**Background**

A university laboratory studies how a wave running along a fin pushes a body through water. It needs a small radio-controlled swimming robot: a surface boat driven by one undulating fin under its hull. Students will run it in a test tank and repair it themselves in a teaching workshop with plain machines. It is a mid-priced product: cost matters, but easy repair and freedom to experiment matter more.

**Goals**

- Swim ahead and astern, and hold its place in the tank, without turning round.
- Let software set the wave's direction, height and shape along the fin.
- Carry one whole wave on the fin, swinging up to 30° each way, at 0.5 to 2 Hz.
- Run for half an hour at a mean 20 W from a 7.4 V battery, which suits the laboratory's chargers.
- Float level within 2°, right itself when tipped over, and stay afloat wherever water gets in.
- Let anyone cut all power with one wet hand and no tool. If radio contact is lost, the fin must stop within 2 s.
- Take no damage when the fin is caught by a hand or by the tank.
- Let a failed drive of the fin be changed without opening the electronics.

**Constraints**

- Five a year.
- It must fit a crate of 650 x 200 x 300 mm inside, with the fin in any position.
- It may weigh 2.5 kg at most, so that one person can lift it out of the tank at arm's length.
- The electronics need protection to IP67. Everything below the waterline must stand constant immersion in fresh water.
- Processes and suppliers are open.

## Design

**What the wave asks of a drive**

Swinging 30° each way at 2 Hz peaks at 30 x 2π x 2 = 377°/s. The other hard case is a caught fin, where a drive pushes with all it has.

**1. One servo for each ray**

A common crankshaft needs one motor, but it fixes the phase and height of the wave. It cannot send two waves toward each other to hold the boat in place. Eight rays, each with its own servo, can each be timed and swung on their own. One wave over seven bays puts 51° of phase between neighbours.

**2. Sealed servos under the hull**

Dry servos inside the hull would need eight turning shafts sealed below the waterline. Bought IP68 servos of standard size bring their own seals, and the hull needs none. They lie with their shafts along the hull. One joint is 53.9 mm long from bearing wall to servo end, so the pitch is 55 mm and the fin spans 7 x 55 = 385 mm.

Each servo gives 1 N m at stall, 0.33 N m continuously and 500°/s unloaded.

- Water drag on one ray at 2 Hz, with a drag coefficient of 1.5: ½ x 1000 x 1.5 x 6.58² x 0.055 x (0.113⁴ - 0.026⁴)/4 = 0.07 N m.
- Torque left at that speed, if it falls evenly with speed: 1 x (1 - 377/500) = 0.25 N m.

That is enough even at the leading end ray. The film holds that ray back from one side, with up to an estimated 0.07 N m, so drag and film together ask 0.14 N m. A servo of 420°/s would have 1 x (1 - 377/420) = 0.10 N m left, which is 0.04 N m short. At 1 Hz the servo has 0.62 N m left and the drag is a quarter.

**3. A float that cannot flood**

A PVC pipe of 110 mm with a 3.2 mm wall weighs about 0.86 kg, and one leak sinks it. A solid float of rigid closed-cell PVC foam at 150 kg/m³ has about 4.8 litres and weighs 0.72 kg. It displaces more than twice the boat's mass.

The float is 110 mm round and 570 mm long over its caps. The electronics box sits in a notch whose deck lies 28 mm above the hull's axis. The deck is 94.7 mm wide there, just enough for a 94 mm box. With an estimated draught of 45 mm, the deck is 38 mm above the water, and the radio sits higher still.

**4. Holding eight servos to foam**

Screws do not hold in foam. A PVC keel, 464 x 16 x 15 mm, is bonded into a groove and takes six M4 screws. If all eight rays are caught at their tips, 8 x 8.2 N push 0.15 m below the groove and twist the keel with 10 N m. Carried by the groove's straight sides alone, 448 mm long and 12.5 mm deep, that is 6 x 10000/(448 x 12.5²) = 0.86 MPa, and foam of this density bears over 2 MPa.

A 5 mm rail of 6061 aluminium is screwed to the keel and carries all the joints. The servos' bodies sit on average 20 mm off mid-length: 440 g x 20 mm. A 36 g stainless plate at 245 mm on the other side balances them. The rail's other end has the same holes, to trim a payload.

**5. A joint that spares the servo's seal**

A ray hung on the servo's shaft alone would lever on its seal. So the horn's centre screw is a stainless stub pin, 5.9 mm thick, that runs in a plastic bush on the ray's far side. Torque goes from the horn into an aluminium hub through two M3 screws 14 mm apart: 1 N m/14 mm = 71 N each.

The ray is a 3 mm rod of stainless spring steel, and its tip reaches 122 mm from the axis. A stalled servo pushes there with 1/0.122 = 8.2 N. At the hub's mouth, 98 mm away, that bends the rod with 8.2 x 98/2.65 = 303 MPa. Soft stainless would stay bent; spring wire does not. Software limits the swing to 40°, and seats on the bracket stop the hub at 45°.

**6. A fin that stretches**

In the working wave, neighbours lean up to 2 x 30 x sin 25.7° = 26° apart. The free edge of a bay then spans 75 mm, against 55 mm when the rays are in line. A film that does not stretch would hang 20 mm slack. Latex of 0.15 mm, cut about 62 mm long at that edge, stretches by 21%. The controller keeps neighbours within 35°, where the stretch is 41%.

Seven equal panels are cemented into one sheet. Two panels pass each inner ray on opposite sides, which closes a sleeve and loads the cement in shear. At the two end rays a short strip takes the place of the second panel.

**7. One opened wall in the electronics box**

The box is a bought IP67 junction box with a gasket in its lid. Only its far wall is opened, for a cable entry and a breather vent. Eight three-core leads are potted in the entry, cross the hull in spiral wrap and fan out beside the rail. Each ends in a sealed connector at its servo. A bore through the float would hide the harness, but it would open the box's floor.

A 7.4 V, 2.2 Ah pack feeds the servos directly. At the same stall torque, a servo of 420°/s draws 2 A when stalled, and the faster one about 2 x 500/420 = 2.4 A. The leads' connectors take 3 A each. All eight stalled draw 19.2 A, behind a 20 A fuse. A full pack's 8.4 V makes that 2.7 A each and 21.8 A in all, so the fuse's curve must be checked against the two seconds after which the controller cuts a stall. A magnet key in a pocket on the wall holds a reed switch closed. Pulling the key cuts everything, with no hole through the wall.

**Making five a year**

No mould or die pays at this volume, so stock is cut or pieces are printed.

- Float: sawn, turned, milled, sealed with epoxy and painted. Caps: turned PVC.
- Keel, rail and hubs: milled. Pins: turned. Rays: sawn from wire.
- Brackets, ray tips, tray and key: printed in ABS. Cable entry: printed in resin, which is watertight as it comes.
- Film, battery pad and trim weight: laser-cut.
- Circuit boards: etched and assembled.
- Bought: servos and horns, bushes, connectors, box, vent, battery, magnet and screws.

**Assembly and service**

1. Bond caps and keel to the float, then seal and paint it.
2. Bed the box on its deck. Thread the battery's strap through the tray, then fit tray, board and vent.
3. Pot the harness on the bench, glue its entry into the wall, plug in the leads and wind on the wrap.
4. Press the dowels into the rail and screw it to the keel.
5. Build each joint on the bench: horn, pin, hub, then the servo into its bushed bracket. Screw it to the rail and close its connector.
6. Fit the trim weight.
7. Cement the fin together, slide it onto the first ray, push the other rays through its sleeves into the hubs, clamp the rays and glue on the tips.
8. Strap in the battery, plug it in, close the lid and insert the key.

To change a servo, loosen the grub screw, draw the ray 12 mm out of its hub and push it aside, open the connector and undo two screws. The joint comes away whole, and the box stays shut.

**Check against the brief**

- Ahead, astern and holding place: to be tested. The drives allow all three. There is no rudder, so the boat cannot steer. Whether it needs one to hold its heading is an open question to the laboratory.
- Wave set by software: the drives allow it, within 40° of swing and 35° between neighbours. The control program must still be written and tested.
- 30° at 0.5 to 2 Hz: met on paper, to be tested. At 30° and 2 Hz the servo has 0.25 N m left, and the leading ray asks about 0.07 + 0.07 = 0.14 N m. At 6.6 V only 6.6/7.4 - 377/500 = 0.14 N m is left, so the low-voltage cut must be set higher.
- Half an hour at 20 W from 7.4 V: met; 7.4 x 2.2/20 = 0.81 h.
- Level within 2° and self-righting: to be tested. The centre of mass is estimated at 23 mm below the hull's axis.
- Afloat wherever water gets in: met; the float has no room to flood, and its 4.8 litres carry the 2.25 kg.
- One-handed stop: to be tested; the key should pull out with about 7 N. Radio loss: set to one second, to be tested.
- Caught fin: to be tested. The rod holds by calculation. A stall against a stop presses one lobe of the hub with at least 1 N m/7 mm = 143 N, so the printed brackets and the stub pins need a stall test there too. A ray held at one end of its swing can be 60° from its neighbour, where the film stretches by 103%; test its laps at that.
- Servo changed with the box shut: met.
- Crate: met; 570 mm long, 261 mm high, and about 175 mm wide with the fin swinging from stop to stop.
- Mass under 2.5 kg: not shown yet. The pieces add up to an estimated 2.25 kg, which is 0.15 kg over my own budget of 2.1 kg. Glue, sealing and paint come on top, so weigh the first boat.
- IP67: to be tested, since the bought box has been opened.
- Constant immersion: to be tested. Servos and connectors are rated IP68; latex ages, so the fin is a wearing part.
- Five a year: met; no piece needs a mould or die of its own.
- Repair by students: hand tools change a joint. New brackets and ray tips need a 3D printer; ask the laboratory if it has one.
- Price: not costed; the parts have to be priced before release.

design.py (build123d, millimetres) builds the pieces and their assembly, and ends with product, the parts list, where each made piece names the folder of its shop programs. Its other words: bodies: what moves as one, the first standing still; joins: how the copies of a body hold; joints: a tree, each at 0 in the pose drawn; holds_by: the pair that keeps a setting, or hand, or load; flexible: thin and springy; followers: pushed along until they touch; cables: drawn only; order: each copy with the way it comes from, and how far; show: about six seconds of the product at work; comes_out: pulls right out; slings: cloth or cord fast to two bodies; in_place: wound, tied or threaded where it sits; limbs: a latch, tab or flap that bends as part of its piece; yearly: how many are made in a year; spec: the ratings, loads, sizes and flows of such a product; drives: what moves each axis; balances: it walks, flies, swims or balances. Part 1 of 2:

FILE: design.py
"""Knifefish-fin surface swimmer: a foam float, an electronics box on top, and a ribbon fin on eight servo-driven rays."""
import functools
import math

from build123d import *


# Hull. Its float is built about the middle of its axis.
HULL_D, HULL_L = 110, 570  # the length is over the caps
HULL_R = HULL_D / 2
LEAD_IN, BOND = 0.5, 0.2  # chamfer where a piece goes in, and the thickness of a glue line
CAP_L, CAP_EDGE = 5, 1.5
CAP_FLOOR, CAP_WALL = 2, 3
FLOAT_L, SPIGOT_L, SPIGOT_R = HULL_L - 2 * CAP_FLOOR, CAP_L - CAP_FLOOR + BOND, HULL_R - CAP_WALL - BOND
NOTCH_L, DECK_Z = 94.6, 28  # the box is let into the hull down to the deck
CHANNEL_L, CHANNEL_W, CHANNEL_R, CHANNEL_Z = 516, 52, 6.5, -42  # for the rail and the servo leads; CHANNEL_Z: its roof
KEEL_L, KEEL_W, KEEL_T, KEEL_Z = 464, 16, 15, -44  # KEEL_Z: the seat of the rail
FOOT_SEAT_D, FOOT_SEAT_H = 8.5, 2  # in the deck, for the feet of the box
CENTRE_HOLE = 3  # depth of the lathe's 60 degree centres, under the caps

# Threads and their holes
M3, M3_CLEAR, M3_HEAD_SEAT, M3_HEAD_DEPTH = 3, 3.4, 6, 3.2
M4, M4_CLEAR, M4_SINK = 4, 4.5, 9.2  # countersink for ISO 10642
M4_TAP_DRILL = 3.3
KEEL_THREAD, DRILL_PAST = 10.3, 2
TAPPING_D, TAPPING_PILOT, TAPPING_L = 2.9, 2.3, 9.5
FLANGE_D, FLANGE_T, FLANGE_SCREW_L = 6.9, 0.7, 8  # ISO 7380-2 M3, and the washer head of the servos' screws

# Fin. The pieces of a joint are built about the point where its ray meets the common axis.
RAYS, PITCH, FIRST_RAY_X = 8, 55, -200
RAY_X = [FIRST_RAY_X + k * PITCH for k in range(RAYS)]
FIRST_LEAN, TWIST, TWISTS = 2, 12, (1, -1, 1, 1, -1, -1, -1)
RAY_LEAN = [FIRST_LEAN + TWIST * sum(TWISTS[:k]) for k in range(RAYS)]  # degrees from plumb toward -y
SWING, STOP = 40, 45  # the controller's limit and the bracket's stop, each way from plumb
RAY_D, RAY_ROOT, RAY_END = 3, 12, 119  # rod, and its ends from the axis
TIP_L, TIP_W, TIP_H, TIP_R, TIP_SOCKET = 14, 6, 8, 2.5, 5
TIP_TOP = RAY_END - TIP_SOCKET
REACH = TIP_TOP + TIP_H
FILM_T, FILM_TOP, FILM_BOTTOM = 0.15, 26, 113
LAP, LAP_Y = 6.5, FILM_T + 0.02  # a panel runs this far past its ray, cemented onto the next panel
SLEEVE_R, SLEEVE_SLOPE, SLEEVE_FOOT_R = RAY_D / 2 + 0.02 + FILM_T / 2, 55, 1  # middle of the film round a rod
BAND, CREASE_R, CREASE_PAST = 7.5, 3, 12  # a twisted bay is two flat leaves and soft creases

# Rail and trim weight
RAIL_L, RAIL_W, RAIL_T = 512, 40, 5
RAIL_Z = KEEL_Z - RAIL_T
RAIL_SCREWS = [(x, 0) for x in (-222, -137, -27, 27, 137, 222)]
WINDOW_X, WINDOW_L, WINDOW_W, WINDOW_R = 38, 26, 26, 5.5  # one over each servo but the last
WEIGHT_L, WEIGHT_W, WEIGHT_T, WEIGHT_R, WEIGHT_HOLES = 24, 40, 5, 3, 24
WEIGHT_X = -245  # one plate levels the craft; the rail's other end has the same holes, to trim a payload
WEIGHT_SCREWS = [(x, s * WEIGHT_HOLES / 2) for x in (WEIGHT_X, -WEIGHT_X) for s in (-1, 1)]

# Standard-size sealed servo: ear holes on 49.5 x 10, output spline 5.9 with 25 teeth and an M3 thread
SERVO_L, SERVO_W, SERVO_UP, SERVO_DOWN, SERVO_AXIS = 40.4, 20, 10, 26.7, 10.1
EAR_L, EAR_T, EAR_PITCH, EAR_HOLE = 54.5, 2.5, (49.5, 10), 4.4
COLLAR_D, COLLAR_H, SPLINE_D, SPLINE_H, SPLINE_TEETH, SPLINE_THREAD = 13, 1.6, 5.9, 3.8, 25, 4.8
SERVO_LEAD_Z = 4 - SERVO_DOWN
SERVO_MID = SERVO_AXIS - SERVO_L / 2
SPLINE_TOP = SERVO_UP + COLLAR_H + SPLINE_H
HORN_D, HORN_T, HORN_WEB, HORN_BOSS_D, HORN_H, HORN_PCD = 20, 2.5, 1.2, 9, 4.5, 14  # 25T disc horn, four M3 holes

# Ray hub, stub pin, bush and bracket
HUB_T, HUB_LOBE_R, HUB_W, HUB_L, HUB_WAIST, HUB_CORNER = 6, 4.5, 12, 24, 9, 2
SOCKET_D, GRUB_AT, GRUB_L = RAY_D + 0.05, 18, 4
BUSH_BORE, BUSH_OD, BUSH_L, BUSH_FLANGE_D, BUSH_FLANGE_T = 6, 8, 4, 12, 1
END_PLAY = 0.6  # between the hub and the bush's flange
PIN_D, PIN_THREAD_L, PIN_RELIEF, PIN_SLOT = BUSH_BORE - 0.1, 5.5, (2.2, 1), (1, 1.2)  # relief: across, long; slot: wide, deep
EAR_X = HUB_T / 2 + HORN_WEB + SPLINE_TOP  # back of the servo's ears
WALL_X = -HUB_T / 2 - END_PLAY - BUSH_FLANGE_T  # inner face of the bearing wall
WALL_T, WALL_R, WALL_FOOT = BUSH_L - BUSH_FLANGE_T, 7, 22
PIN_L = HUB_T / 2 - WALL_X + WALL_T
FOOT_Z, FOOT_T, FOOT_END, FOOT_R = SERVO_W / 2 + 0.5, 3.5, 22, 2  # FOOT_Z: from the axis up to the bracket's foot
POST_T, POST_W, POST_GAP, POST_R = 7, 8, 0.5, 3
STOP_Z, STOP_W = 8.5, 13  # the block whose two seats take the hub's lobes
LUG_Y, LUG_R, LUG_T, LUG_HOLE = -25, 5.2, 1.6, 6.4  # holds the servo's connector, and the leads in their channel
POST_X = EAR_X - EAR_T - POST_T
LUG_X, LUG_Z = POST_X + POST_T - LUG_T, FOOT_Z + FOOT_T - LUG_R
POST_Y = [-SERVO_MID + s * (SERVO_L / 2 + POST_GAP + POST_W / 2) for s in (-1, 1)]
EAR_HOLES = [(-SERVO_MID + i * EAR_PITCH[0] / 2, j * EAR_PITCH[1] / 2) for i in (-1, 1) for j in (-1, 1)]
FOOT_SCREWS, DOWEL_AT, DOWEL_D, DOWEL_L = [(5.5, -15.5), (5.5, 15.5)], (17, 10), 3, 8
DOWEL_TIGHT, DOWEL_FREE = 2.98, 3.2  # its holes in the rail and in the bracket
PIVOT_Z = RAIL_Z - FOOT_T - FOOT_Z
AXIS_Z = REACH - PIVOT_Z  # height of the hull's axis over the tip of a plumb ray

# Box: a moulded junction box as sold. Its pieces are built about the middle of its underside.
BOX_W, BASE_H, LID_H, BOX_R = 94, 38, 10, 3.5
CORNER_STEP, CORNER_L, CORNER_RAMP = 0.5, 6, 1.5  # the corner posts stand back from the walls
BOX_WALL, BOX_FLOOR, ROOM_CUT, ROOM_R = 3, 3, 12, 6.5
LID_TOP, LID_EDGE, LID_LIP = 2.5, 0.5, 1.8
LID_SCREW_PITCH, LID_THREAD = 83, 8
TONGUE_W, TONGUE_H, GROOVE_W, GROOVE_H, GASKET_T = 2, 1.5, 2.6, 3.5, 2.8  # the rim's tongue sinks 0.8 into the lid's foamed gasket
BOX_FEET, BOX_FOOT_D, BOX_FOOT_H = 60, 8, 1.5
BOX_BOSSES, BOSS_D, BOX_BOSS_H, BOSS_HOLE = [(-38, 0), (38, 0)], 6.5, 6, 7
VENT_X, VENT_Z, VENT_D, VENT_PITCH, VENT_L, VENT_HEX, VENT_H = -25, 21, 6, 0.75, 4, 10, 4  # in the far wall

# What the box holds
TRAY_T, TRAY_PLAY, TRAY_WALL, TRAY_WALL_H, TRAY_BOSS_H, TRAY_CAP_D = 3, 0.4, 1.6, 8, 5, 10.5
TRAY_BOSSES = [(-28, 37.5), (28, 37.5)]
TRAY_Z = BOX_FLOOR + TRAY_T
BATTERY, BATTERY_AT = (72, 20, 34), (-3.5, -23.5)
STRAP_W, STRAP_T, PAD_T = 12, 1.2, 1.5
BOARD_X, BOARD_Y, BOARD_T, BOARD_CUT = (-42, 42), (-11, 42), 1.6, 10.5
BOARD_HOLES, BOARD_HOLE_D = BOX_BOSSES + TRAY_BOSSES, 3.2
BATTERY_Z, BOARD_Z = TRAY_Z + PAD_T, TRAY_Z + TRAY_BOSS_H
BOARD_TOP = BOARD_Z + BOARD_T
PROBE_L, PROBE_W, PROBE_T, PROBE_AT, PROBE_PADS = 18, 8, 1.6, (39, -22), 7  # on the floor, beside the battery

# Plugs on the board: length, width, height of the socket, height when mated, pitch of the pins
SERVO_PLUG, PROBE_PLUG = (9.9, 5.8, 7, 9.8, 2.5), (7.4, 5.8, 7, 9.8, 2.5)  # JST XH, 3 and 2 pins
BATTERY_PLUG = (15.7, 8.1, 16, 24, 7.2)  # XT60
SERVO_SOCKETS = [(-30 + 7 * k, -4.5) for k in range(RAYS)]
PROBE_SOCKET, BATTERY_SOCKET = (37.2, -7.3), (28, -2)
BATTERY_PINS, BATTERY_PIN_HOLE = [(BATTERY_SOCKET[0], BATTERY_SOCKET[1] + (k - 0.5) * BATTERY_PLUG[4]) for k in range(2)], 4.5

# Sealed connector of each servo: the socket's M6 nose passes the bracket's lug, and the plug's nut is screwed onto it
LINK_D, LINK_TAIL_D, LINK_THREAD, LINK_PITCH, LINK_NOSE, LINK_NUT, LINK_SOCKET_L, LINK_PLUG_L = 8, 5, 6, 0.5, 7, 6, 12, 15
LINK_DEPTH = 5  # from the face of the nut to the plug's seal
LINK_PLUG_X = LUG_X + LINK_NOSE - LINK_DEPTH  # the plug closes on its seal, and the lug lies captive with play between nut and shoulder

# Cable entry on the far wall
ENTRY_X, ENTRY_Z, ENTRY_HOLE, ENTRY_BORE, ELBOW_D, ELBOW_R, ELBOW_Y, MOUTH_L = -4, 25, 17, 8, 13, 11, 3, 12
CUP_BORE, CUP_L, DAM_T, DAM_HOLE, CUP_RING, CUP_SPREAD = 13.6, 10, 1.5, 1.1, 4.6, 1.2  # the dam holds the wires 1 mm apart in the potting
CUP_Y = -BOX_WALL - DAM_T - CUP_L  # mouth of the cup
PLATE_X, PLATE_Z, PLATE_T = (-15, 37), (5, 36), 1.5

# Arming key, and its pocket in the cable entry
KEY_X, KEY_Z, KEY_W, KEY_T, KEY_L, KEY_PLAY, POCKET_WALL, POCKET_H = 22, 7, 22, 4.5, 22, 0.3, 2, 21.5
KEY_HEAD_W, KEY_HEAD_L, KEY_GRIP_T, KEY_COLLAR, LANYARD_D = 26, 13, 2.5, 3, 4.5  # the head doesn't enter the pocket, so the key can't go in upside down
CATCH_T, CATCH_L, CATCH_SLIT = 1.8, 20, 1.4  # two sprung tongues; 7 N pull the key
BARB, BARB_AT, BARB_LAND, BARB_LEAD = 1.1, 2.5, 0.8, 2  # about 30 degrees on the way in, 45 on the way out
MAGNET_D, MAGNET_T, MAGNET_SEAT, MAGNET_AT = 10, 3, 3.4, 7  # the magnet lies sunk, under a skin of its epoxy

# Harness: eight three-core leads in spiral wrap
LEAD_D, LEAD_RING, WIRE_D, POWER_WIRE_D = 2.2, 2.6, 1, 2.8  # a lead is three wires of 0.2 mm2; the battery's are 1.5 mm2
LEAD_SPREAD = (LEAD_D - WIRE_D) / 2
POWER_BEND_X, POWER_BEND_R = -18, 9  # where the battery's leads turn toward their plug, and the radius of the inner one
WRAP_BORE, WRAP_T, WRAP_W, WRAP_PITCH = 7.8, 0.7, 6, 11
HARNESS_OVER_DECK = [(-49.5, 55.5, 54.5), (-56.5, 43, 56.5), (-59.5, 21, 59)]
HARNESS_ROUND_HULL = [(-60.5, 0, 60), (-59, 24, 60), (-55.5, 45, 60), (-50.5, 63, 60), (-43.5, 82, 60), (-34, 100, 61), (-22, 115, 62.5), (-9, 127, 63), (0, 140, 61.5)]  # x, degrees from the top, radius
HARNESS_END = (0.3, 0.8, -0.5)  # the way that it points where the leads fan out
LANES = [(-21.6, -43.5), (-24.3, -43.5), (-21.6, -46), (-24.3, -46)]  # y and z of the leads beside the rail

UP = (Align.CENTER, Align.CENTER, Align.MIN)
DOWN = (Align.CENTER, Align.CENTER, Align.MAX)


def square(pitch):
    return [(i * pitch / 2, j * pitch / 2) for i in (-1, 1) for j in (-1, 1)]


def at_rays(points):
    return [(ray + x, y) for ray in RAY_X for x, y in points]


def weight_holes(x):
    return [(x, s * WEIGHT_HOLES / 2) for s in (-1, 1)]


def rail_windows():
    return [(x + WINDOW_X, 0) for x in RAY_X[:-1]]


# ---------------------------------------------------------------- hull

def keel_outline(grow=0.0):
    with BuildSketch() as outline:
        SlotOverall(KEEL_L + 2 * grow, KEEL_W + 2 * grow)
    return outline.sketch


def make_hull():
    """A float of rigid closed-cell foam, as tank models are built: it has no room that could flood and no seam that must be tight."""
    with BuildPart() as hull:
        Cylinder(SPIGOT_R, FLOAT_L, rotation=(0, 90, 0))  # spigots for the caps
        Cylinder(HULL_R, FLOAT_L - 2 * SPIGOT_L, rotation=(0, 90, 0))
        with Locations(*[Location((side * FLOAT_L / 2, 0, 0), (0, -90 * side, 0)) for side in (-1, 1)]):
            Cone(CENTRE_HOLE * math.tan(math.radians(30)), 0, CENTRE_HOLE, align=UP, mode=Mode.SUBTRACT)
        with Locations((0, 0, DECK_Z)):  # notch for the box
            Box(NOTCH_L, HULL_D, HULL_R, align=UP, mode=Mode.SUBTRACT)
            with Locations(*square(BOX_FEET)):
                Cylinder(FOOT_SEAT_D / 2, FOOT_SEAT_H, align=DOWN, mode=Mode.SUBTRACT)
        with BuildSketch(Plane.XY.offset(CHANNEL_Z)):
            RectangleRounded(CHANNEL_L, CHANNEL_W, CHANNEL_R)
        extrude(amount=-HULL_R, mode=Mode.SUBTRACT)
        with BuildSketch(Plane.XY.offset(KEEL_Z + KEEL_T)):  # groove that locates the keel
            add(keel_outline(BOND))
        extrude(amount=-KEEL_T, mode=Mode.SUBTRACT)
    return hull.part


def make_end_cap():
    """Guards the end of the foam. About Z; the floor that lies on the foam is z = 0, and the rim points to -z."""
    rim, bore = CAP_FLOOR - CAP_L, HULL_R - CAP_WALL
    with BuildPart() as cap:
        with BuildSketch(Plane.XZ) as section:
            Polygon((0, CAP_FLOOR), (0, 0), (bore, 0), (bore, rim + LEAD_IN), (bore + LEAD_IN, rim), (HULL_R, rim), (HULL_R, CAP_FLOOR), align=None)
            fillet(section.vertices().sort_by_distance((HULL_R, CAP_FLOOR))[0], CAP_EDGE)
        revolve(axis=Axis.Z)
    return cap.part


def make_keel():
    """Bonded into the hull's groove from below, either way round; it carries the rail on blind threads. The rail's seat is z = 0"""
    with BuildPart() as keel:
        extrude(keel_outline(), amount=KEEL_T)
        chamfer(keel.faces().sort_by(Axis.Z)[-1].edges(), LEAD_IN)
        with Locations(*RAIL_SCREWS):
            Cylinder(M4 / 2, KEEL_THREAD, align=UP, mode=Mode.SUBTRACT)
            Cylinder(M4_TAP_DRILL / 2, KEEL_THREAD + DRILL_PAST, align=UP, mode=Mode.SUBTRACT)
    return keel.part


def make_servo_rail():
    """Its upper face, which lies on the keel, is z = 0."""
    with BuildPart() as rail:
        with BuildSketch():
            Rectangle(RAIL_L, RAIL_W)
            with Locations(*rail_windows()):
                RectangleRounded(WINDOW_L, WINDOW_W, WINDOW_R, mode=Mode.SUBTRACT)
        extrude(amount=-RAIL_T)
        with Locations(*at_rays(FOOT_SCREWS)):
            Hole(M3 / 2)
        with Locations(*at_rays([DOWEL_AT])):  # reamed for dowels ISO 2338
            Hole(DOWEL_TIGHT / 2)
        with Locations(*WEIGHT_SCREWS):
            Hole(M4 / 2)
        with Locations(*[Location((x, y, -RAIL_T), (180, 0, 0)) for x, y in RAIL_SCREWS]):
            CounterSinkHole(M4_CLEAR / 2, M4_SINK / 2, counter_sink_angle=90)
    return rail.part


def make_trim_weight():
    with BuildPart() as weight:
        with BuildSketch():
            RectangleRounded(WEIGHT_L, WEIGHT_W, WEIGHT_R)
            with Locations(*weight_holes(0)):
                Circle(WEIGHT_T / 2, mode=Mode.SUBTRACT)
        extrude(amount=WEIGHT_T)
    return weight.part


# ---------------------------------------------------------------- one joint of the fin

def make_servo_bracket():
    near, far = -RAIL_W / 2, POST_Y[1] + POST_W / 2
    with BuildPart() as bracket:
        with BuildSketch(Plane.XY.offset(FOOT_Z)) as foot:
            Polygon((WALL_X - WALL_T, near), (FOOT_END, near), (FOOT_END, far), (POST_X - FOOT_R, far), (WALL_X - WALL_T, RAIL_W / 2), align=None)
            fillet(foot.vertices(), FOOT_R)
        extrude(amount=FOOT_T)
        with BuildSketch(Plane.YZ.offset(POST_X)) as posts:  # posts for the servo's ears
            with Locations(*[(y, FOOT_Z) for y in POST_Y]):
                Rectangle(POST_W, FOOT_Z + SERVO_W / 2, align=(Align.CENTER, Align.MAX))
            fillet(posts.vertices().group_by(Axis.Y)[0], POST_R)
            with Locations(*EAR_HOLES):
                Circle(TAPPING_PILOT / 2, mode=Mode.SUBTRACT)
        extrude(amount=POST_T)
        with BuildSketch(Plane.YZ.offset(LUG_X)):  # lug for the connector
            with Locations((LUG_Y, LUG_Z)):
                Circle(LUG_R)
                Rectangle(2 * LUG_R, LUG_R, align=(Align.CENTER, Align.MIN))
                Rectangle(POST_Y[0] - LUG_Y - POST_W / 4, 2 * LUG_R, align=(Align.MIN, Align.CENTER))
                Circle(LUG_HOLE / 2, mode=Mode.SUBTRACT)
        extrude(amount=LUG_T)
        with BuildSketch(Plane.YZ.offset(WALL_X)):  # wall for the bush
            Polygon((-WALL_R, 0), (WALL_R, 0), (WALL_FOOT / 2, FOOT_Z), (-WALL_FOOT / 2, FOOT_Z), align=None)
            Circle(WALL_R)
            Circle(BUSH_OD / 2, mode=Mode.SUBTRACT)
        extrude(amount=-WALL_T)
        with BuildSketch(Plane.YZ.offset(WALL_X)):  # stop
            with Locations((0, STOP_Z)):
                Rectangle(STOP_W, FOOT_Z - STOP_Z, align=(Align.CENTER, Align.MIN))
            with Locations(*[Vector(HORN_PCD / 2, 0).rotate(Axis.Z, angle) for angle in (STOP, 180 - STOP)]):
                Circle(HUB_LOBE_R, mode=Mode.SUBTRACT)
        extrude(amount=HUB_T / 2 - END_PLAY - WALL_X)
        with BuildSketch(Plane.XY.offset(FOOT_Z)):
            with Locations(*FOOT_SCREWS):
                Circle(M3_CLEAR / 2)
            with Locations(DOWEL_AT):
                Circle(DOWEL_FREE / 2)
        extrude(amount=FOOT_T, mode=Mode.SUBTRACT)
    return bracket.part


def hub_outline():
    """Two lobes for the horn's screws over a shank for the ray."""
    wide = HORN_PCD / 2 + HUB_LOBE_R
    side = [(wide, HUB_LOBE_R), (wide, -HUB_CORNER), (HUB_W / 2, -HUB_WAIST), (HUB_W / 2, -HUB_L)]
    with BuildSketch() as outline:
        Polygon(*[(-y, z) for y, z in side], *side[::-1], align=None)
        corners = outline.vertices().group_by(Axis.Y)
        fillet(corners[1] + corners[2] + corners[3], HUB_LOBE_R)
        fillet(outline.vertices().group_by(Axis.Y)[0], HUB_CORNER)
    return outline.sketch


def make_ray_hub():
    with BuildPart() as hub:
        with BuildSketch(Plane.YZ):
            add(hub_outline())
        extrude(amount=HUB_T / 2, both=True)
        with Locations(Location((-HUB_T / 2, 0, 0), (0, -90, 0))):
            CounterSinkHole(BUSH_BORE / 2, BUSH_BORE / 2 + 0.3, counter_sink_angle=90)
            with Locations((0, -HORN_PCD / 2), (0, HORN_PCD / 2)):
                CounterBoreHole(M3_CLEAR / 2, M3_HEAD_SEAT / 2, M3_HEAD_DEPTH)
        with Locations(Location((0, 0, -HUB_L), (180, 0, 0))):
            CounterSinkHole(SOCKET_D / 2, SOCKET_D / 2 + 0.3, HUB_L - RAY_ROOT, counter_sink_angle=90)
        with Locations(Location((0, 0, -GRUB_AT), (90, 0, 0))):
            Cylinder(M3 / 2, HUB_W / 2, align=UP, mode=Mode.SUBTRACT)
    return hub.part


def make_stub_pin():
    """The horn's centre screw, set with thread lock; its plain body pilots the hub and runs in the bush. About Z, with the shoulder on z = 0"""
    relief_d, relief_l = PIN_RELIEF
    with BuildPart() as pin:
        with BuildSketch(Plane.XZ):
            Polygon((0, -PIN_THREAD_L), (M3 / 2 - 0.4, -PIN_THREAD_L), (M3 / 2, 0.4 - PIN_THREAD_L), (M3 / 2, -relief_l), (relief_d / 2, -relief_l), (relief_d / 2, 0),
                    (PIN_D / 2 - 0.3, 0), (PIN_D / 2, 0.3), (PIN_D / 2, PIN_L - 0.3), (PIN_D / 2 - 0.3, PIN_L), (0, PIN_L), align=None)
        revolve(axis=Axis.Z)
        with Locations((0, 0, PIN_L)):
            Box(2 * PIN_D, *PIN_SLOT, align=DOWN, mode=Mode.SUBTRACT)
    return pin.part


def make_ray():
    with BuildPart() as ray:
        with Locations((0, 0, -RAY_ROOT)):
            Cylinder(RAY_D / 2, RAY_END - RAY_ROOT, align=DOWN)
        chamfer(ray.edges().filter_by(GeomType.CIRCLE), 0.3)
    return ray.part


def make_ray_tip():
    """Guards the rod's end; its upper face is z = 0."""
    with BuildPart() as tip:
        with BuildSketch():
            RectangleRounded(TIP_L, TIP_W, TIP_R)
        extrude(amount=-TIP_H)
        fillet(tip.faces().sort_by(Axis.Z)[0].edges(), TIP_R - 0.1)
        Hole(RAY_D / 2 + 0.1, TIP_SOCKET)
    return tip.part


def half_sleeve(ray, end):
    """The folds of a film that passes a rod on its +y side, from the edge of its lap to x = end: the top and bottom of each sharp line, and its radius."""
    apex, run = SLEEVE_R / math.cos(math.radians(SLEEVE_SLOPE)), 1 / math.tan(math.radians(SLEEVE_SLOPE))
    section = [(-LAP, LAP_Y, 0), ((LAP_Y - apex) * run, LAP_Y, SLEEVE_FOOT_R), (0, apex, SLEEVE_R), (apex * run, 0, SLEEVE_FOOT_R), (end, 0, CREASE_R)]
    return [(*((ray * Pos(x, y, -depth)).position for depth in (FILM_TOP, FILM_BOTTOM)), radius) for x, y, radius in section]


def panel_folds(twist):
    """The folds of a panel, from a plumb ray at the origin to the next, which leans by twist: half a sleeve at each, and a diagonal crease between them."""
    next_ray = Pos(PITCH, 0, 0) * Rot(-twist, 0, 0) * Rot(0, 0, 180)
    high, low = Vector(BAND, 0, CREASE_PAST - FILM_TOP), (next_ray * Pos(BAND, 0, -FILM_BOTTOM - CREASE_PAST)).position
    inset = (low - high) * CREASE_PAST / (FILM_BOTTOM - FILM_TOP + 2 * CREASE_PAST)
    return half_sleeve(Pos(), BAND) + [(high + inset, low - inset, CREASE_R)] + half_sleeve(next_ray, BAND)[::-1]


def film_lie(folds):
    """The flat leaves between the folds, each as its plane and four corners, and the rounded folds, each as its axis, angle and radius."""
    planes = [Plane(a[0], x_dir=a[1] - a[0], z_dir=(a[1] - a[0]).cross(b[0] - a[0])) for a, b in zip(folds, folds[1:])]
    sides, bends = list(folds[0][:2]), []
    for (top, bottom, radius), before, after in zip(folds[1:], planes, planes[1:]):
        along = (bottom - top).normalized()
        back, on = along.cross(before.z_dir), after.z_dir.cross(along)
        half = math.radians(180 - back.get_angle(on)) / 2
        sides += [end + way * radius * math.tan(half) for way in (back, on) for end in (top, bottom)]
        bends.append((Axis(top + (back + on).normalized() * radius / math.cos(half), on.cross(back).normalized()), math.degrees(2 * half), radius))
    sides += folds[-1][:2]
    return [(plane, sides[4 * k:4 * k + 4]) for k, plane in enumerate(planes)], bends


def film(folds):
    leaves, bends = film_lie(folds)
    with BuildPart() as sheet:
        for (plane, corners), bend in zip(leaves, bends + [None]):
            with BuildSketch(plane):
                Polygon(*[tuple(plane.to_local_coords(corners[k]))[:2] for k in (0, 1, 3, 2)], align=None)
            extrude(amount=FILM_T / 2, both=True)
            if bend:
                edge = corners[3] - corners[2]
                with BuildSketch(Plane(corners[2], x_dir=edge, z_dir=edge.cross(plane.z_dir))):
                    Rectangle(edge.length, FILM_T, align=(Align.MIN, Align.CENTER))
                revolve(axis=bend[0], revolution_arc=bend[1])
    return sheet.part


def make_fin_panel_1():
    """All seven bays are one blank. Two panels pass each ray on opposite sides and are cemented to each other before and behind it:
    the fin is one sheet with eight closed sleeves, and its pull goes through laps of latex on latex, in shear."""
    return film(panel_folds(TWIST))


def make_fin_panel_2():
    """The same blank, in a bay that is twisted the other way."""
    return film(panel_folds(-TWIST))


def make_fin_end_strip():
    """Closes the sleeve of the first and of the last ray."""
    return film(half_sleeve(Pos(), LAP))


# ---------------------------------------------------------------- box

def box_outline():
    side, post = BOX_W / 2, BOX_W / 2 - CORNER_STEP
    corner = [(side, side - CORNER_L - CORNER_RAMP), (post, side - CORNER_L), (post, post), (side - CORNER_L, post), (side - CORNER_L - CORNER_RAMP, side)]
    with BuildSketch() as outline:
        Polygon(*[Vector(point).rotate(Axis.Z, turn) for turn in (0, 90, 180, 270) for point in corner], align=None)
        fillet(outline.vertices().sort_by_distance((0, 0))[-4:], BOX_R)
    return outline.sketch


def room_outline(grow=0.0):
    """The inside of the box, cut off at the corners so that the lid's screws stay outside the seal."""
    with BuildSketch() as outline:
        Rectangle(BOX_W - 2 * BOX_WALL + 2 * grow, BOX_W - 2 * BOX_WALL + 2 * grow)
        chamfer(outline.vertices(), ROOM_CUT + grow * (2 - math.sqrt(2)))
        fillet(outline.vertices(), ROOM_R + grow)
    return outline.sketch


def rim_band(width):
    """A band round the rim, centred on its tongue."""
    with BuildSketch() as band:
        add(room_outline((TONGUE_W + width) / 2))
        add(room_outline((TONGUE_W - width) / 2), mode=Mode.SUBTRACT)
    return band.sketch


def make_box_base():
    """Bought. Only its far wall is opened, so the floor and the three other walls are as tight as they were moulded."""
    with BuildPart() as base:
        extrude(box_outline(), amount=BASE_H)
        with BuildSketch(Plane.XY.offset(BOX_FLOOR)):
            add(room_outline())
        extrude(amount=BASE_H, mode=Mode.SUBTRACT)
        with BuildSketch(Plane.XY.offset(BASE_H)):
            add(rim_band(TONGUE_W))
        extrude(amount=TONGUE_H)
        with Locations(*[(x, y, BASE_H) for x, y in square(LID_SCREW_PITCH)]):  # moulded-in brass nuts
            Hole(M3 / 2, LID_THREAD)
        with Locations(*square(BOX_FEET)):
            Cylinder(BOX_FOOT_D / 2, BOX_FOOT_H, align=DOWN)
        chamfer(base.edges().group_by(Axis.Z)[0], LEAD_IN)
        with Locations(*[(x, y, BOX_FLOOR + BOX_BOSS_H) for x, y in BOX_BOSSES]):
            Cylinder(BOSS_D / 2, BOX_BOSS_H, align=DOWN)
            Hole(TAPPING_PILOT / 2, BOSS_HOLE)
        for x, z, diameter in ((ENTRY_X, ENTRY_Z, ENTRY_HOLE), (VENT_X, VENT_Z, VENT_D)):  # cut by the supplier
            with Locations(Location((x, BOX_W / 2, z), (-90, 0, 0))):
                Hole(diameter / 2, BOX_WALL)
    return base.part


def make_box_lid():
    with BuildPart() as lid:
        extrude(box_outline(), amount=LID_H)
        chamfer(lid.faces().sort_by(Axis.Z)[-1].edges(), LID_EDGE)
        extrude(room_outline(-LID_LIP), amount=LID_H - LID_TOP, mode=Mode.SUBTRACT)
        extrude(rim_band(GROOVE_W), amount=GROOVE_H, mode=Mode.SUBTRACT)
        with Locations(*[(x, y, LID_H) for x, y in square(LID_SCREW_PITCH)]):
            CounterBoreHole(M3_CLEAR / 2, M3_HEAD_SEAT / 2, M3_HEAD_DEPTH)
    return lid.part


def make_lid_gasket():
    """Foamed into the lid's groove by the box's maker, and bonded there"""
    with BuildPart() as gasket:
        extrude(rim_band(GROOVE_W), amount=GASKET_T)
    return gasket.part


def make_box_vent():
    """Its membrane lets the box breathe as it warms and cools; the face that seals is z = 0"""
    with BuildPart() as vent:
        with BuildSketch():
            RegularPolygon(VENT_HEX / 2, 6, major_radius=False)
        extrude(amount=VENT_H)
        Cylinder(VENT_D / 2, VENT_L, align=DOWN)
        chamfer(vent.edges().group_by(Axis.Z)[0], LEAD_IN)
    return vent.part


def make_tray():
    """Carries the board and the battery; its underside is z = 0"""
    length, width, _ = BATTERY
    with BuildPart() as tray:
        with BuildSketch():
            add(room_outline(-TRAY_PLAY))
            with Locations((PROBE_AT[0] - PROBE_W / 2 - TRAY_PLAY, PROBE_AT[1] + PROBE_L / 2 + TRAY_PLAY)):  # sump for the leak probe
                Rectangle(BOX_W, BOX_W, align=(Align.MIN, Align.MAX), mode=Mode.SUBTRACT)
        extrude(amount=TRAY_T)
        with BuildSketch(Plane.XY.offset(TRAY_T)):  # fences round the battery
            with Locations(BATTERY_AT):
                with GridLocations(length + 2 * TRAY_PLAY + TRAY_WALL, 0, 2, 1):
                    Rectangle(TRAY_WALL, width / 2)
                with GridLocations(length / 2, width + 2 * TRAY_PLAY + TRAY_WALL, 2, 2):
                    Rectangle(length / 5, TRAY_WALL)
        extrude(amount=TRAY_WALL_H)
        with Locations(*TRAY_BOSSES):
            Cylinder(BOSS_D / 2, TRAY_T + TRAY_BOSS_H, align=UP)
            Hole(TAPPING_PILOT / 2)
        with Locations(*BOX_BOSSES):  # caps over the box's bosses, clamped under the board
            Cylinder(TRAY_CAP_D / 2, TRAY_T + TRAY_BOSS_H, align=UP)
            Cylinder((BOSS_D + TRAY_PLAY) / 2, BOX_BOSS_H, align=UP, mode=Mode.SUBTRACT)
            Hole(M3_CLEAR / 2)
        with Locations(BATTERY_AT):  # the strap runs under a bridge
            Box(STRAP_W + 1, width + 2 * STRAP_T, STRAP_T + 0.2, align=UP, mode=Mode.SUBTRACT)
            with GridLocations(0, width + STRAP_T, 1, 2):
                Box(STRAP_W + 1, STRAP_T + 0.8, TRAY_T, align=UP, mode=Mode.SUBTRACT)
    return tray.part


def make_leak_probe():
    with BuildPart() as probe:
        Box(PROBE_W, PROBE_L, PROBE_T, align=UP)
    return probe.part


def make_battery_pad():
    """Cushions the pouch under its strap"""
    with BuildPart() as pad:
        with BuildSketch():
            RectangleRounded(BATTERY[0], BATTERY[1] - 1, PAD_T)
        extrude(amount=PAD_T)
    return pad.part


def across_entry(y):
    """The plane across the cable entry, that far outside the far wall."""
    return Plane((ENTRY_X, y, ENTRY_Z), x_dir=(0, 0, 1), z_dir=(0, 1, 0))


def bundle(ring):
    """Where the eight leads lie in the harness's section: seven round one."""
    return [Rot(0, 0, k * 360 / (RAYS - 1)) * Pos(ring, 0) for k in range(RAYS - 1)] + [Pos()]


def strands(spread):
    """Where its three wires lie in a lead."""
    return [Rot(0, 0, 60 + 120 * k) * Pos(spread, 0) for k in range(3)]


def dam_holes():
    return [(lead * wire).position for lead in bundle(CUP_RING) for wire in strands(CUP_SPREAD)]


def make_cable_entry():
    """Elbow that takes the harness into the far wall, with a cup that is potted upright on the bench, and the pocket of the arming key.
    The wall's outer face is y = 0"""
    pocket_w, pocket_t, on_plate = KEY_W + 2 * KEY_PLAY, KEY_T + 2 * KEY_PLAY, (Align.CENTER, Align.MIN, Align.MIN)
    with BuildPart() as entry:
        with BuildSketch(Plane.XZ):
            with Locations((sum(PLATE_X) / 2, sum(PLATE_Z) / 2)):
                RectangleRounded(PLATE_X[1] - PLATE_X[0], PLATE_Z[1] - PLATE_Z[0], POCKET_WALL)
        extrude(amount=-PLATE_T)
        with Locations(across_entry(0)):
            Cylinder(ENTRY_HOLE / 2 - BOND, -CUP_Y, align=DOWN)
            Cylinder(ELBOW_D / 2, ELBOW_Y, align=UP)
        chamfer(entry.edges().group_by(Axis.Y)[0], LEAD_IN)
        with Locations(across_entry(CUP_Y)):
            Cylinder(CUP_BORE / 2, CUP_L, align=UP, mode=Mode.SUBTRACT)
        with Locations(across_entry(-BOX_WALL)):  # the dam, and the funnel behind it
            Cone(CUP_BORE / 2, ENTRY_BORE / 2, BOX_WALL + ELBOW_Y, align=UP, mode=Mode.SUBTRACT)
            with Locations(*dam_holes()):
                Cylinder(DAM_HOLE / 2, DAM_T, align=DOWN, mode=Mode.SUBTRACT)
        with BuildSketch(across_entry(ELBOW_Y)):
            Circle(ELBOW_D / 2)
            Circle(ENTRY_BORE / 2, mode=Mode.SUBTRACT)
        revolve(axis=Axis((ENTRY_X - ELBOW_R, ELBOW_Y, 0), (0, 0, 1)), revolution_arc=90)
        with BuildSketch(Plane.YZ.offset(ENTRY_X - ELBOW_R)):  # mouth that takes the first turn of the wrap
            with Locations((ELBOW_Y + ELBOW_R, ENTRY_Z)):
                Circle(ELBOW_D / 2)
                Circle(WRAP_BORE / 2 + WRAP_T - 0.02, mode=Mode.SUBTRACT)
        extrude(amount=-MOUTH_L)
        with Locations((KEY_X, PLATE_T, KEY_Z - POCKET_WALL)):
            Box(pocket_w + 2 * POCKET_WALL, pocket_t + POCKET_WALL, POCKET_H + POCKET_WALL, align=on_plate)
        with Locations((KEY_X, PLATE_T, KEY_Z)):
            Box(pocket_w, pocket_t, POCKET_H, align=on_plate, mode=Mode.SUBTRACT)
            Box(pocket_w + 2 * POCKET_WALL, pocket_t, BARB_AT + BARB_LAND + BARB - KEY_PLAY + 0.1, align=on_plate, mode=Mode.SUBTRACT)  # windows for the barbs, which also drain it
    return entry.part


def make_entry_potting():
    with BuildPart() as potting:
        with BuildSketch():
            Circle(CUP_BORE / 2)
            with Locations(*dam_holes()):
                Circle(WIRE_D / 2, mode=Mode.SUBTRACT)
        extrude(amount=CUP_L)
    return potting.part


def make_arming_key():
    """Its magnet holds the reed switch closed through the wall, with either face toward it; pulling it out cuts all power"""
    side, upright = KEY_W / 2, (Align.CENTER, Align.MIN)
    with BuildPart() as key:
        with BuildSketch():
            RectangleRounded(KEY_W, KEY_L + KEY_COLLAR, LEAD_IN, align=upright)
            Polygon((side, BARB_AT - BARB_LEAD), (side + BARB, BARB_AT), (side + BARB, BARB_AT + BARB_LAND), (side, BARB_AT + BARB_LAND + BARB), align=None)
            with Locations((side - CATCH_T - CATCH_SLIT / 2, 0)):
                SlotOverall(2 * CATCH_L, CATCH_SLIT, rotation=90, mode=Mode.SUBTRACT)
            split(bisect_by=Plane.YZ)
            mirror(about=Plane.YZ)
        extrude(amount=KEY_T)
        with BuildSketch():  # the head is thin, so that a lanyard passes between it and the lid
            with Locations((0, KEY_L)):
                RectangleRounded(KEY_HEAD_W, KEY_HEAD_L, KEY_COLLAR, align=upright)
            with Locations((0, KEY_L + KEY_HEAD_L - LANYARD_D - LEAD_IN)):
                Circle(LANYARD_D / 2, mode=Mode.SUBTRACT)
        extrude(amount=KEY_GRIP_T)
        with Locations((0, MAGNET_AT, KEY_T)):
            Hole(MAGNET_D / 2 + 0.15, MAGNET_SEAT)
    return key.part


def board_outline():
    with BuildSketch() as outline:
        with Locations((BOARD_X[0], BOARD_Y[0])):
            Rectangle(BOARD_X[1] - BOARD_X[0], BOARD_Y[1] - BOARD_Y[0], align=Align.MIN)
        chamfer(outline.vertices().group_by(Axis.Y)[-1], BOARD_CUT)
    return outline.sketch


def make_controller_board():
    with BuildPart() as board:
        extrude(board_outline(), amount=BOARD_T)
        with Locations(*BOARD_HOLES):
            Hole(BOARD_HOLE_D / 2)
        with Locations(*BATTERY_PINS):
            Hole(BATTERY_PIN_HOLE / 2)
    return board.part


# ---------------------------------------------------------------- bought parts

def make_servo_case():
    """The back of the ears is z = 0 and the output's axis is Z."""
    with BuildPart() as case:
        with BuildSketch(Plane.XY.offset(-SERVO_DOWN)):
            with Locations((SERVO_MID, 0)):
                RectangleRounded(SERVO_L, SERVO_W, 1)
        extrude(amount=SERVO_DOWN + SERVO_UP)
        with BuildSketch(Plane.XY.offset(SERVO_UP / 2), Plane.XY.offset(-0.7 * SERVO_DOWN)):  # sealed seams of the case
            with Locations((SERVO_MID, 0)):
                Rectangle(SERVO_L + 1, SERVO_W + 1)
                RectangleRounded(SERVO_L - 0.5, SERVO_W - 0.5, 1, mode=Mode.SUBTRACT)
        extrude(amount=0.4, mode=Mode.SUBTRACT)
        with BuildSketch():
            with Locations((SERVO_MID, 0)):
                RectangleRounded(EAR_L, SERVO_W, 1.5)
                with GridLocations(*EAR_PITCH, 2, 2):
                    Circle(EAR_HOLE / 2, mode=Mode.SUBTRACT)
        extrude(amount=EAR_T)
        with BuildSketch(Plane.XY.offset(SERVO_UP)):  # covers of the output gear and the one before it
            Circle(COLLAR_D / 2)
            with Locations((-8, 0)):
                Circle(5)
        extrude(amount=COLLAR_H)
        with Locations((0, 0, SERVO_UP + COLLAR_H)):
            Hole(SPLINE_D / 2 + 0.1, 3)
        with Locations(Location((SERVO_AXIS, 0, SERVO_LEAD_Z), (0, 90, 0))):  # potted entry of the lead
            Hole(LEAD_D / 2 + 0.1, 1.5)
    return case.part


def spline_section(play=0.0):
    with BuildSketch() as section:
        Polygon(*[Vector(SPLINE_D / 2 - 0.3 * (k % 2) + play, 0).rotate(Axis.Z, k * 180 / SPLINE_TEETH) for k in range(2 * SPLINE_TEETH)], align=None)
    return section.sketch


def make_servo_output():
    with BuildPart() as output:
        with BuildSketch(Plane.XY.offset(SERVO_UP + COLLAR_H)):
            add(spline_section())
        extrude(amount=SPLINE_H)
        with Locations((0, 0, SERVO_UP + COLLAR_H)):
            Cylinder(SPLINE_D / 2, 3, align=DOWN)
        with Locations((0, 0, SPLINE_TOP)):
            Hole(M3 / 2, SPLINE_THREAD)
    return output.part


def make_servo_horn():
    """Its face is z = 0; the splined socket opens to -z."""
    with BuildPart() as horn:
        Cylinder(HORN_D / 2, HORN_T, align=DOWN)
        Cylinder(HORN_BOSS_D / 2, HORN_H, align=DOWN)
        with BuildSketch(Plane.XY.offset(-HORN_WEB)):
            add(spline_section(0.01))
        extrude(amount=-HORN_H, mode=Mode.SUBTRACT)
        Hole(M3 / 2 + 0.05)
        with PolarLocations(HORN_PCD / 2, 4):
            Hole(M3 / 2)
    return horn.part


def make_bush():
    with BuildPart() as bush:
        Cylinder(BUSH_OD / 2, BUSH_L - BUSH_FLANGE_T, align=DOWN)
        chamfer(bush.edges().filter_by(GeomType.CIRCLE).sort_by(Axis.Z)[0], LEAD_IN)
        Cylinder(BUSH_FLANGE_D / 2, BUSH_FLANGE_T, align=UP)
        Hole(BUSH_BORE / 2)
    return bush.part


def make_battery():
    with BuildPart() as battery:
        Box(*BATTERY, align=UP)
        fillet(battery.edges().filter_by(Axis.X), 2)
    return battery.part


def make_battery_strap():
    """Its lower run lies on the box's floor, z = 0."""
    _, width, height = BATTERY
    with BuildPart() as strap:
        with BuildSketch(Plane.YZ):
            RectangleRounded(width + 2 * STRAP_T, height + PAD_T + TRAY_T + STRAP_T - 0.2, STRAP_T, align=(Align.CENTER, Align.MIN))
            with Locations((0, STRAP_T)):
                Rectangle(width, height + PAD_T + TRAY_T - STRAP_T - 0.2, align=(Align.CENTER, Align.MIN), mode=Mode.SUBTRACT)
        extrude(amount=STRAP_W / 2, both=True)
    return strap.part


def make_lead_socket():
    """The shoulder that meets the lug is z = 0, and the threaded nose points to +z."""
    with BuildPart() as link:
        with BuildSketch(Plane.XZ):
            Polygon((0, -LINK_SOCKET_L), (LINK_TAIL_D / 2, -LINK_SOCKET_L), (LINK_D / 2, -LINK_NUT), (LINK_D / 2, 0), (LINK_THREAD / 2, 0),
                    (LINK_THREAD / 2, LINK_NOSE - LEAD_IN), (LINK_THREAD / 2 - LEAD_IN, LINK_NOSE), (0, LINK_NOSE), align=None)
        revolve(axis=Axis.Z)
    return link.part


def make_lead_plug():
    """The face of its nut is z = 0, and the lead leaves along +z."""
    with BuildPart() as link:
        Cylinder(LINK_D / 2, LINK_NUT, align=UP)
        with Locations((0, 0, LINK_NUT)):
            Cone(LINK_D / 2 - LEAD_IN, LINK_TAIL_D / 2, LINK_PLUG_L - LINK_NUT, align=UP)
        Cylinder(LINK_THREAD / 2, LINK_DEPTH, align=UP, mode=Mode.SUBTRACT)
    return link.part


def socket(length, width, height, mated, pitch):
    """A shrouded board socket along Y, with the slot that keys its plug."""
    with BuildPart() as shroud:
        Box(width, length, height, align=UP)
        with Locations((0, 0, 2)):
            Box(width - 1.4, length - 1.4, height, align=UP, mode=Mode.SUBTRACT)
            Box(width, 1.6, height, align=(Align.MIN, Align.CENTER, Align.MIN), mode=Mode.SUBTRACT)
    return shroud.part


def plug(length, width, height, mated, pitch):
    with BuildPart() as housing:
        with Locations((0, 0, 2)):
            Box(width - 1.36, length - 1.36, mated - 2, align=UP)
            Box(width / 2, 1.4, mated - 2, align=(Align.MIN, Align.CENTER, Align.MIN))
    return housing.part


def cap_screw(d, length):
    """ISO 4762"""
    head, key = {M3: (5.5, 2.5), M4: (7, 3)}[d]
    with BuildPart() as screw:
        Cylinder(head / 2, d, align=UP)
        Cylinder(d / 2, length, align=DOWN)
        chamfer([screw.edges().filter_by(GeomType.CIRCLE).sort_by(Axis.Z)[k] for k in (0, -1)], d / 10)
        with BuildSketch(Plane.XY.offset(d)):
            RegularPolygon(key / 2, 6, major_radius=False)
        extrude(amount=-0.55 * d, mode=Mode.SUBTRACT)
    return screw.part


def countersunk_screw(length):
    """ISO 10642 M4"""
    with BuildPart() as screw:
        Cone(M4 / 2, 4.48, 2.48, align=DOWN)
        Cylinder(M4 / 2, length, align=DOWN)
        chamfer(screw.edges().filter_by(GeomType.CIRCLE).sort_by(Axis.Z)[0], 0.4)
        with BuildSketch():
            RegularPolygon(1.25, 6, major_radius=False)
        extrude(amount=-1.76, mode=Mode.SUBTRACT)
    return screw.part


def tapping_screw(washer_head=False):
    with BuildPart() as screw:
        with BuildSketch(Plane.XZ):
            Polygon((0, -TAPPING_L), (0.3, -TAPPING_L), (TAPPING_D / 2, 2.3 - TAPPING_L), (TAPPING_D / 2, 0), (2.75, 0), (2.75, 1.4), (1.8, 2.4), (0, 2.4), align=None)
        revolve(axis=Axis.Z)
        if washer_head:
            Cylinder(FLANGE_D / 2, FLANGE_T, align=UP)
        with Locations((0, 0, 2.4)):
            Box(3, 0.6, 1.3, align=DOWN, mode=Mode.SUBTRACT)
            Box(0.6, 3, 1.3, align=DOWN, mode=Mode.SUBTRACT)
    return screw.part


def make_bracket_screw():
    """ISO 7380-2 M3: a button head with its own flange."""
    with BuildPart() as screw:
        Cylinder(FLANGE_D / 2, FLANGE_T, align=UP)
        Cylinder(2.6, 1.65, align=UP)
        fillet(screw.edges().group_by(Axis.Z)[-1], 0.9)
        Cylinder(M3 / 2, FLANGE_SCREW_L, align=DOWN)
        chamfer(screw.edges().group_by(Axis.Z)[0], 0.36)
        with BuildSketch(Plane.XY.offset(1.65)):
            RegularPolygon(1, 6, major_radius=False)
        extrude(amount=-1.04, mode=Mode.SUBTRACT)
    return screw.part


def make_grub_screw():
    with BuildPart() as screw:
        Cylinder(M3 / 2, GRUB_L, align=DOWN)
        chamfer(screw.edges().filter_by(GeomType.CIRCLE).sort_by(Axis.Z)[0], 0.36)
        with BuildSketch():
            RegularPolygon(0.75, 6, major_radius=False)
        extrude(amount=-1.56, mode=Mode.SUBTRACT)
    return screw.part


def make_dowel():
    with BuildPart() as dowel:
        Cylinder(DOWEL_D / 2, DOWEL_L, align=UP)
        chamfer(dowel.edges().filter_by(GeomType.CIRCLE), 0.3)
    return dowel.part


def make_magnet():
    with BuildPart() as magnet:
        Cylinder(MAGNET_D / 2, MAGNET_T, align=UP)
    return magnet.part


# ---------------------------------------------------------------- harness, about the hull's axis

def round_hull(x, angle, radius):
    return Vector(x, -radius * math.sin(math.radians(angle)), radius * math.cos(math.radians(angle)))


@functools.cache
def harness_frames():
    """A plane across the harness at each millimetre, from the elbow's mouth over the hull and down to the keel."""
    mouth = Vector(ENTRY_X - ELBOW_R, BOX_W / 2 + ELBOW_Y + ELBOW_R, DECK_Z + ENTRY_Z)
    clear = mouth - Vector(MOUTH_L + 3, 0, 0)
    path = Edge.make_line(mouth, clear) + Edge.make_spline([clear, *map(Vector, HARNESS_OVER_DECK), *(round_hull(*place) for place in HARNESS_ROUND_HULL)], [Vector(-1, 0, 0), Vector(HARNESS_END).normalized()], scale=False)
    frames, across = [], Vector(0, 0, 1)
    for step in range(int(path.length) + 1):
        along = path.tangent_at(step / path.length)
        across = (across - along * across.dot(along)).normalized()
        frames.append(Plane(path.position_at(step / path.length), x_dir=across, z_dir=along))
    return frames


def make_spiral_wrap():
    frames, half = harness_frames(), round(WRAP_W / 2)

    def band(step):
        """The corners of the band's section at that millimetre of the harness."""
        radial = Vector(1, 0).rotate(Axis.Z, 360 * step / WRAP_PITCH)
        inner = [frames[step + k].from_local_coords(radial * WRAP_BORE / 2) for k in (-half, 0, half)]
        return inner + [frames[step + k].from_local_coords(radial * (WRAP_BORE / 2 + WRAP_T)) for k in (half, 0, -half)]

    turns = [[band(start + k) for k in range(WRAP_PITCH + 1)] for start in range(half, len(frames) - half - WRAP_PITCH, WRAP_PITCH)]
    faces = [Face(Wire.make_polygon([end[k] for k in corners])) for end in (turns[0][0], turns[-1][-1]) for corners in ((0, 1, 4), (0, 4, 5), (1, 2, 3), (1, 3, 4))]
    for turn in turns:
        edges = [Edge.make_spline(list(points), parameters=list(range(WRAP_PITCH + 1))) for points in zip(*turn)]
        faces += [Face.make_surface_from_curves(a, b) for a, b in zip(edges, edges[1:] + edges[:1])]
    with BuildPart() as wrap:
        add(Solid(Shell(faces)))
    return wrap.part


def beside(way, offset):
    """The way of one wire of a lead: it starts off the lead's middle by offset, and keeps to that side."""
    places, before = [], Vector(way[0][1])
    for point, heading in way:
        if (turn := before.cross(Vector(heading))).length > 1e-6:
            offset = offset.rotate(Axis((0, 0, 0), turn), before.get_angle(Vector(heading)))
        places.append((Vector(point) + offset, Vector(heading)))
        before = Vector(heading)
    return places


def entry_frame(y, turn=0):
    """A plane across the harness in the cable entry, on the hull; turn: degrees round the elbow."""
    centre = Pos(ENTRY_X - ELBOW_R, ELBOW_Y, 0)
    return Plane(Pos(0, BOX_W / 2, DECK_Z) * centre * Rot(0, 0, turn) * centre.inverse() * across_entry(y).location)


def lead_in_box(k):
    """Places and directions of one lead of the harness, from the potting's cup to its plug on the board."""
    start = (entry_frame(CUP_Y - 4).location * bundle(CUP_RING)[k]).position
    plug_top = Vector(*SERVO_SOCKETS[k], DECK_Z + BOARD_TOP + SERVO_PLUG[3])
    aside = (plug_top - start).X / 40
    return [(start, (0, -1, 0)), (plug_top + Vector(-8 * aside, 9, 9), (1.2 * aside, -1, 0)), (plug_top, (0, 0, -1))]


def lead_outside(k):
    """The same lead from the elbow, round the hull and along the channel, to the socket at its servo."""
    frames = [entry_frame(ELBOW_Y, turn) for turn in (0, 30, 60)] + harness_frames()[:-5:8] + harness_frames()[-1:]
    way = [((frame.location * bundle(LEAD_RING)[k]).position, frame.z_dir) for frame in frames]
    end, tail = way[-1][0], Vector(RAY_X[k] + LUG_X - LINK_SOCKET_L, LUG_Y, PIVOT_Z + LUG_Z)
    if abs(tail.X - end.X) > PITCH / 2:
        side = math.copysign(1, tail.X - end.X)
        y, z = LANES[min(k, RAYS - 1 - k)]
        way += [(Vector(4 + 2 * side, -CHANNEL_W / 2 - 1, RAIL_Z - 2), (0.2 * side, 1, 0.2)), (Vector(4 + 14 * side, y, z), (side, 0, 0))]
        if side > 0:
            way += [(Vector(tail.X - 18, y, z), (1, 0, 0))]
        else:
            turn = tail - Vector(tail.X, y, z)
            way += [(tail - turn, (-1, 0, 0)), (tail - turn / 2 - Vector(turn.length / 2, 0, 0), turn.normalized())]
    return way + [(tail, (1, 0, 0))]


def harness_wires(k):
    """The three wires of that lead, from plug to socket; in the cup they are spread."""
    lead, wires = bundle(CUP_RING)[k], []
    for close, spread in zip(strands(LEAD_SPREAD), strands(CUP_SPREAD)):
        offset = (entry_frame(0).location * lead * close).position - (entry_frame(0).location * lead).position
        potted = [((entry_frame(y).location * lead * spread).position, Vector(0, 1, 0)) for y in (CUP_Y, -BOX_WALL)]
        wires.append([(point, -heading) for point, heading in beside(lead_in_box(k), offset)[::-1]] + potted + beside(lead_outside(k), offset))
    return wires


def servo_wires(k):
    """The servo's own short lead, from its case to its plug."""
    start, tail = Vector(RAY_X[k] + EAR_X - SERVO_LEAD_Z, 1.5 - SERVO_AXIS, PIVOT_Z), Vector(RAY_X[k] + LINK_PLUG_X + LINK_PLUG_L, LUG_Y, PIVOT_Z + LUG_Z)
    way = [(start, (0, -1, 0)), (start + Vector(0, -4, 0), (0, -1, 0)), (tail, (-1, 0, 0))]
    return [beside(way, (Rot(90, 0, 0) * wire).position) for wire in strands(LEAD_SPREAD)]

# ---------------------------------------------------------------- assembly

ON_HULL = Pos(0, 0, AXIS_Z)
IN_BOX = ON_HULL * Pos(0, 0, DECK_Z)
ON_FAR_WALL = IN_BOX * Pos(0, BOX_W / 2, 0)
STATIONS = [ON_HULL * Pos(x, 0, PIVOT_Z) for x in RAY_X]
SWUNG = [station * Rot(-lean, 0, 0) for station, lean in zip(STATIONS, RAY_LEAN)]
KEY_PLACE = ON_FAR_WALL * Pos(KEY_X, PLATE_T + KEY_PLAY + KEY_T, KEY_Z) * Rot(90, 0, 0)
FLIP, TO_LEFT, TO_RIGHT = Rot(180, 0, 0), Rot(0, -90, 0), Rot(0, 90, 0)
SINK = (M4_SINK - 8.96) / 2  # a countersunk head lies this far under its face


def servo_at(x):
    return Plane((x, 0, 0), x_dir=(0, -1, 0), z_dir=(-1, 0, 0)).location


def on_board(place, turn=0):
    return IN_BOX * Pos(*place, BOARD_TOP) * Rot(0, 0, turn)


if __name__ == "__main__":
    cap, dowel = make_end_cap(), make_dowel()
    bracket, bush, case, output, horn = make_servo_bracket(), make_bush(), make_servo_case(), make_servo_output(), make_servo_horn()
    hub, pin, ray, tip, grub = make_ray_hub(), make_stub_pin(), make_ray(), make_ray_tip(), make_grub_screw()
    panel_1, panel_2, strip, lead_socket, lead_plug = make_fin_panel_1(), make_fin_panel_2(), make_fin_end_strip(), make_lead_socket(), make_lead_plug()
    rail_screw, ear_screw, board_screw = countersunk_screw(14), tapping_screw(washer_head=True), tapping_screw()
    hub_screw, bracket_screw, lid_screw = cap_screw(M3, 6), make_bracket_screw(), cap_screw(M3, 12)
    weight_screw, servo_socket, servo_plug = cap_screw(M4, 10), socket(*SERVO_PLUG), plug(*SERVO_PLUG)
    assembly = Compound(children=[
        ON_HULL * make_hull(),  # Hull-1
        ON_HULL * Pos(-FLOAT_L / 2, 0, 0) * TO_LEFT * cap,  # End cap-1
        ON_HULL * Pos(FLOAT_L / 2, 0, 0) * TO_RIGHT * cap,  # End cap-2
        ON_HULL * Pos(0, 0, KEEL_Z) * make_keel(),  # Keel-1
        ON_HULL * Pos(0, 0, KEEL_Z) * make_servo_rail(),  # Servo rail-1
        *[ON_HULL * Pos(x, y, KEEL_Z - DOWEL_L) * dowel for x, y in at_rays([DOWEL_AT])],  # Dowel
        *[ON_HULL * Pos(x, y, RAIL_Z + SINK) * FLIP * rail_screw for x, y in RAIL_SCREWS],  # Rail screw
        ON_HULL * Pos(WEIGHT_X, 0, RAIL_Z - WEIGHT_T) * make_trim_weight(),  # Trim weight-1
        *[ON_HULL * Pos(*hole, RAIL_Z - WEIGHT_T) * FLIP * weight_screw for hole in weight_holes(WEIGHT_X)],  # Weight screw, thread lock
        *[station * bracket for station in STATIONS],  # Servo bracket
        *[station * Pos(x, y, FOOT_Z) * FLIP * bracket_screw for station in STATIONS for x, y in FOOT_SCREWS],  # Bracket screw, nylon patch
        *[station * Pos(LUG_X, LUG_Y, LUG_Z) * TO_RIGHT * lead_socket for station in STATIONS],  # Lead socket
        *[station * Pos(LINK_PLUG_X, LUG_Y, LUG_Z) * TO_RIGHT * lead_plug for station in STATIONS],  # Lead plug
        *[station * Pos(WALL_X, 0, 0) * TO_RIGHT * bush for station in STATIONS],  # Bush
        *[station * servo_at(EAR_X) * case for station in STATIONS],  # Servo case
        *[station * Pos(EAR_X, y, z) * TO_RIGHT * ear_screw for station in STATIONS for y, z in EAR_HOLES],  # Ear screw
        *[swung * servo_at(EAR_X) * output for swung in SWUNG],  # Servo output
        *[swung * servo_at(HUB_T / 2) * horn for swung in SWUNG],  # Servo horn
        *[swung * hub for swung in SWUNG],  # Ray hub
        *[swung * Pos(M3_HEAD_DEPTH - HUB_T / 2, s * HORN_PCD / 2, 0) * TO_LEFT * hub_screw for swung in SWUNG for s in (-1, 1)],  # Hub screw, thread lock
        *[swung * servo_at(HUB_T / 2) * pin for swung in SWUNG],  # Stub pin
        *[swung * ray for swung in SWUNG],  # Ray
        *[swung * Pos(0, -RAY_D / 2 - GRUB_L, -GRUB_AT) * Rot(90, 0, 0) * grub for swung in SWUNG],  # Grub screw, thread lock
        *[swung * Pos(0, 0, -TIP_TOP) * tip for swung in SWUNG],  # Ray tip
        *[swung * panel_1 for swung, way in zip(SWUNG, TWISTS) if way > 0],  # Fin panel 1
        *[swung * panel_2 for swung, way in zip(SWUNG, TWISTS) if way < 0],  # Fin panel 2
        SWUNG[0] * Rot(0, 0, 180) * strip,  # Fin end strip-1
        SWUNG[-1] * strip,  # Fin end strip-2
        IN_BOX * make_box_base(),  # Box base-1
        ON_FAR_WALL * Location((VENT_X, 0, VENT_Z), (-90, 0, 0)) * make_box_vent(),  # Box vent-1
        ON_FAR_WALL * make_cable_entry(),  # Cable entry-1
        ON_FAR_WALL * across_entry(CUP_Y).location * make_entry_potting(),  # Entry potting-1
        ON_HULL * make_spiral_wrap(),  # Spiral wrap-1
        IN_BOX * Pos(0, 0, BOX_FLOOR) * make_tray(),  # Tray-1
        IN_BOX * Pos(*PROBE_AT, BOX_FLOOR) * make_leak_probe(),  # Leak probe-1
        IN_BOX * Pos(0, 0, BOARD_Z) * make_controller_board(),  # Controller board-1
        *[on_board(hole) * board_screw for hole in BOARD_HOLES],  # Board screw
        *[on_board(place) * servo_socket for place in SERVO_SOCKETS],  # Servo socket
        *[on_board(place) * servo_plug for place in SERVO_SOCKETS],  # Servo plug
        on_board(PROBE_SOCKET, 90) * socket(*PROBE_PLUG),  # Probe socket-1
        on_board(PROBE_SOCKET, 90) * plug(*PROBE_PLUG),  # Probe plug-1
        on_board(BATTERY_SOCKET) * socket(*BATTERY_PLUG),  # Battery socket-1
        on_board(BATTERY_SOCKET) * plug(*BATTERY_PLUG),  # Battery plug-1
        IN_BOX * Pos(*BATTERY_AT, TRAY_Z) * make_battery_pad(),  # Battery pad-1
        IN_BOX * Pos(*BATTERY_AT, BATTERY_Z) * make_battery(),  # Battery-1
        IN_BOX * Pos(*BATTERY_AT, BOX_FLOOR + 0.2) * make_battery_strap(),  # Battery strap-1
        IN_BOX * Pos(0, 0, BASE_H + GROOVE_H - GASKET_T) * make_lid_gasket(),  # Lid gasket-1
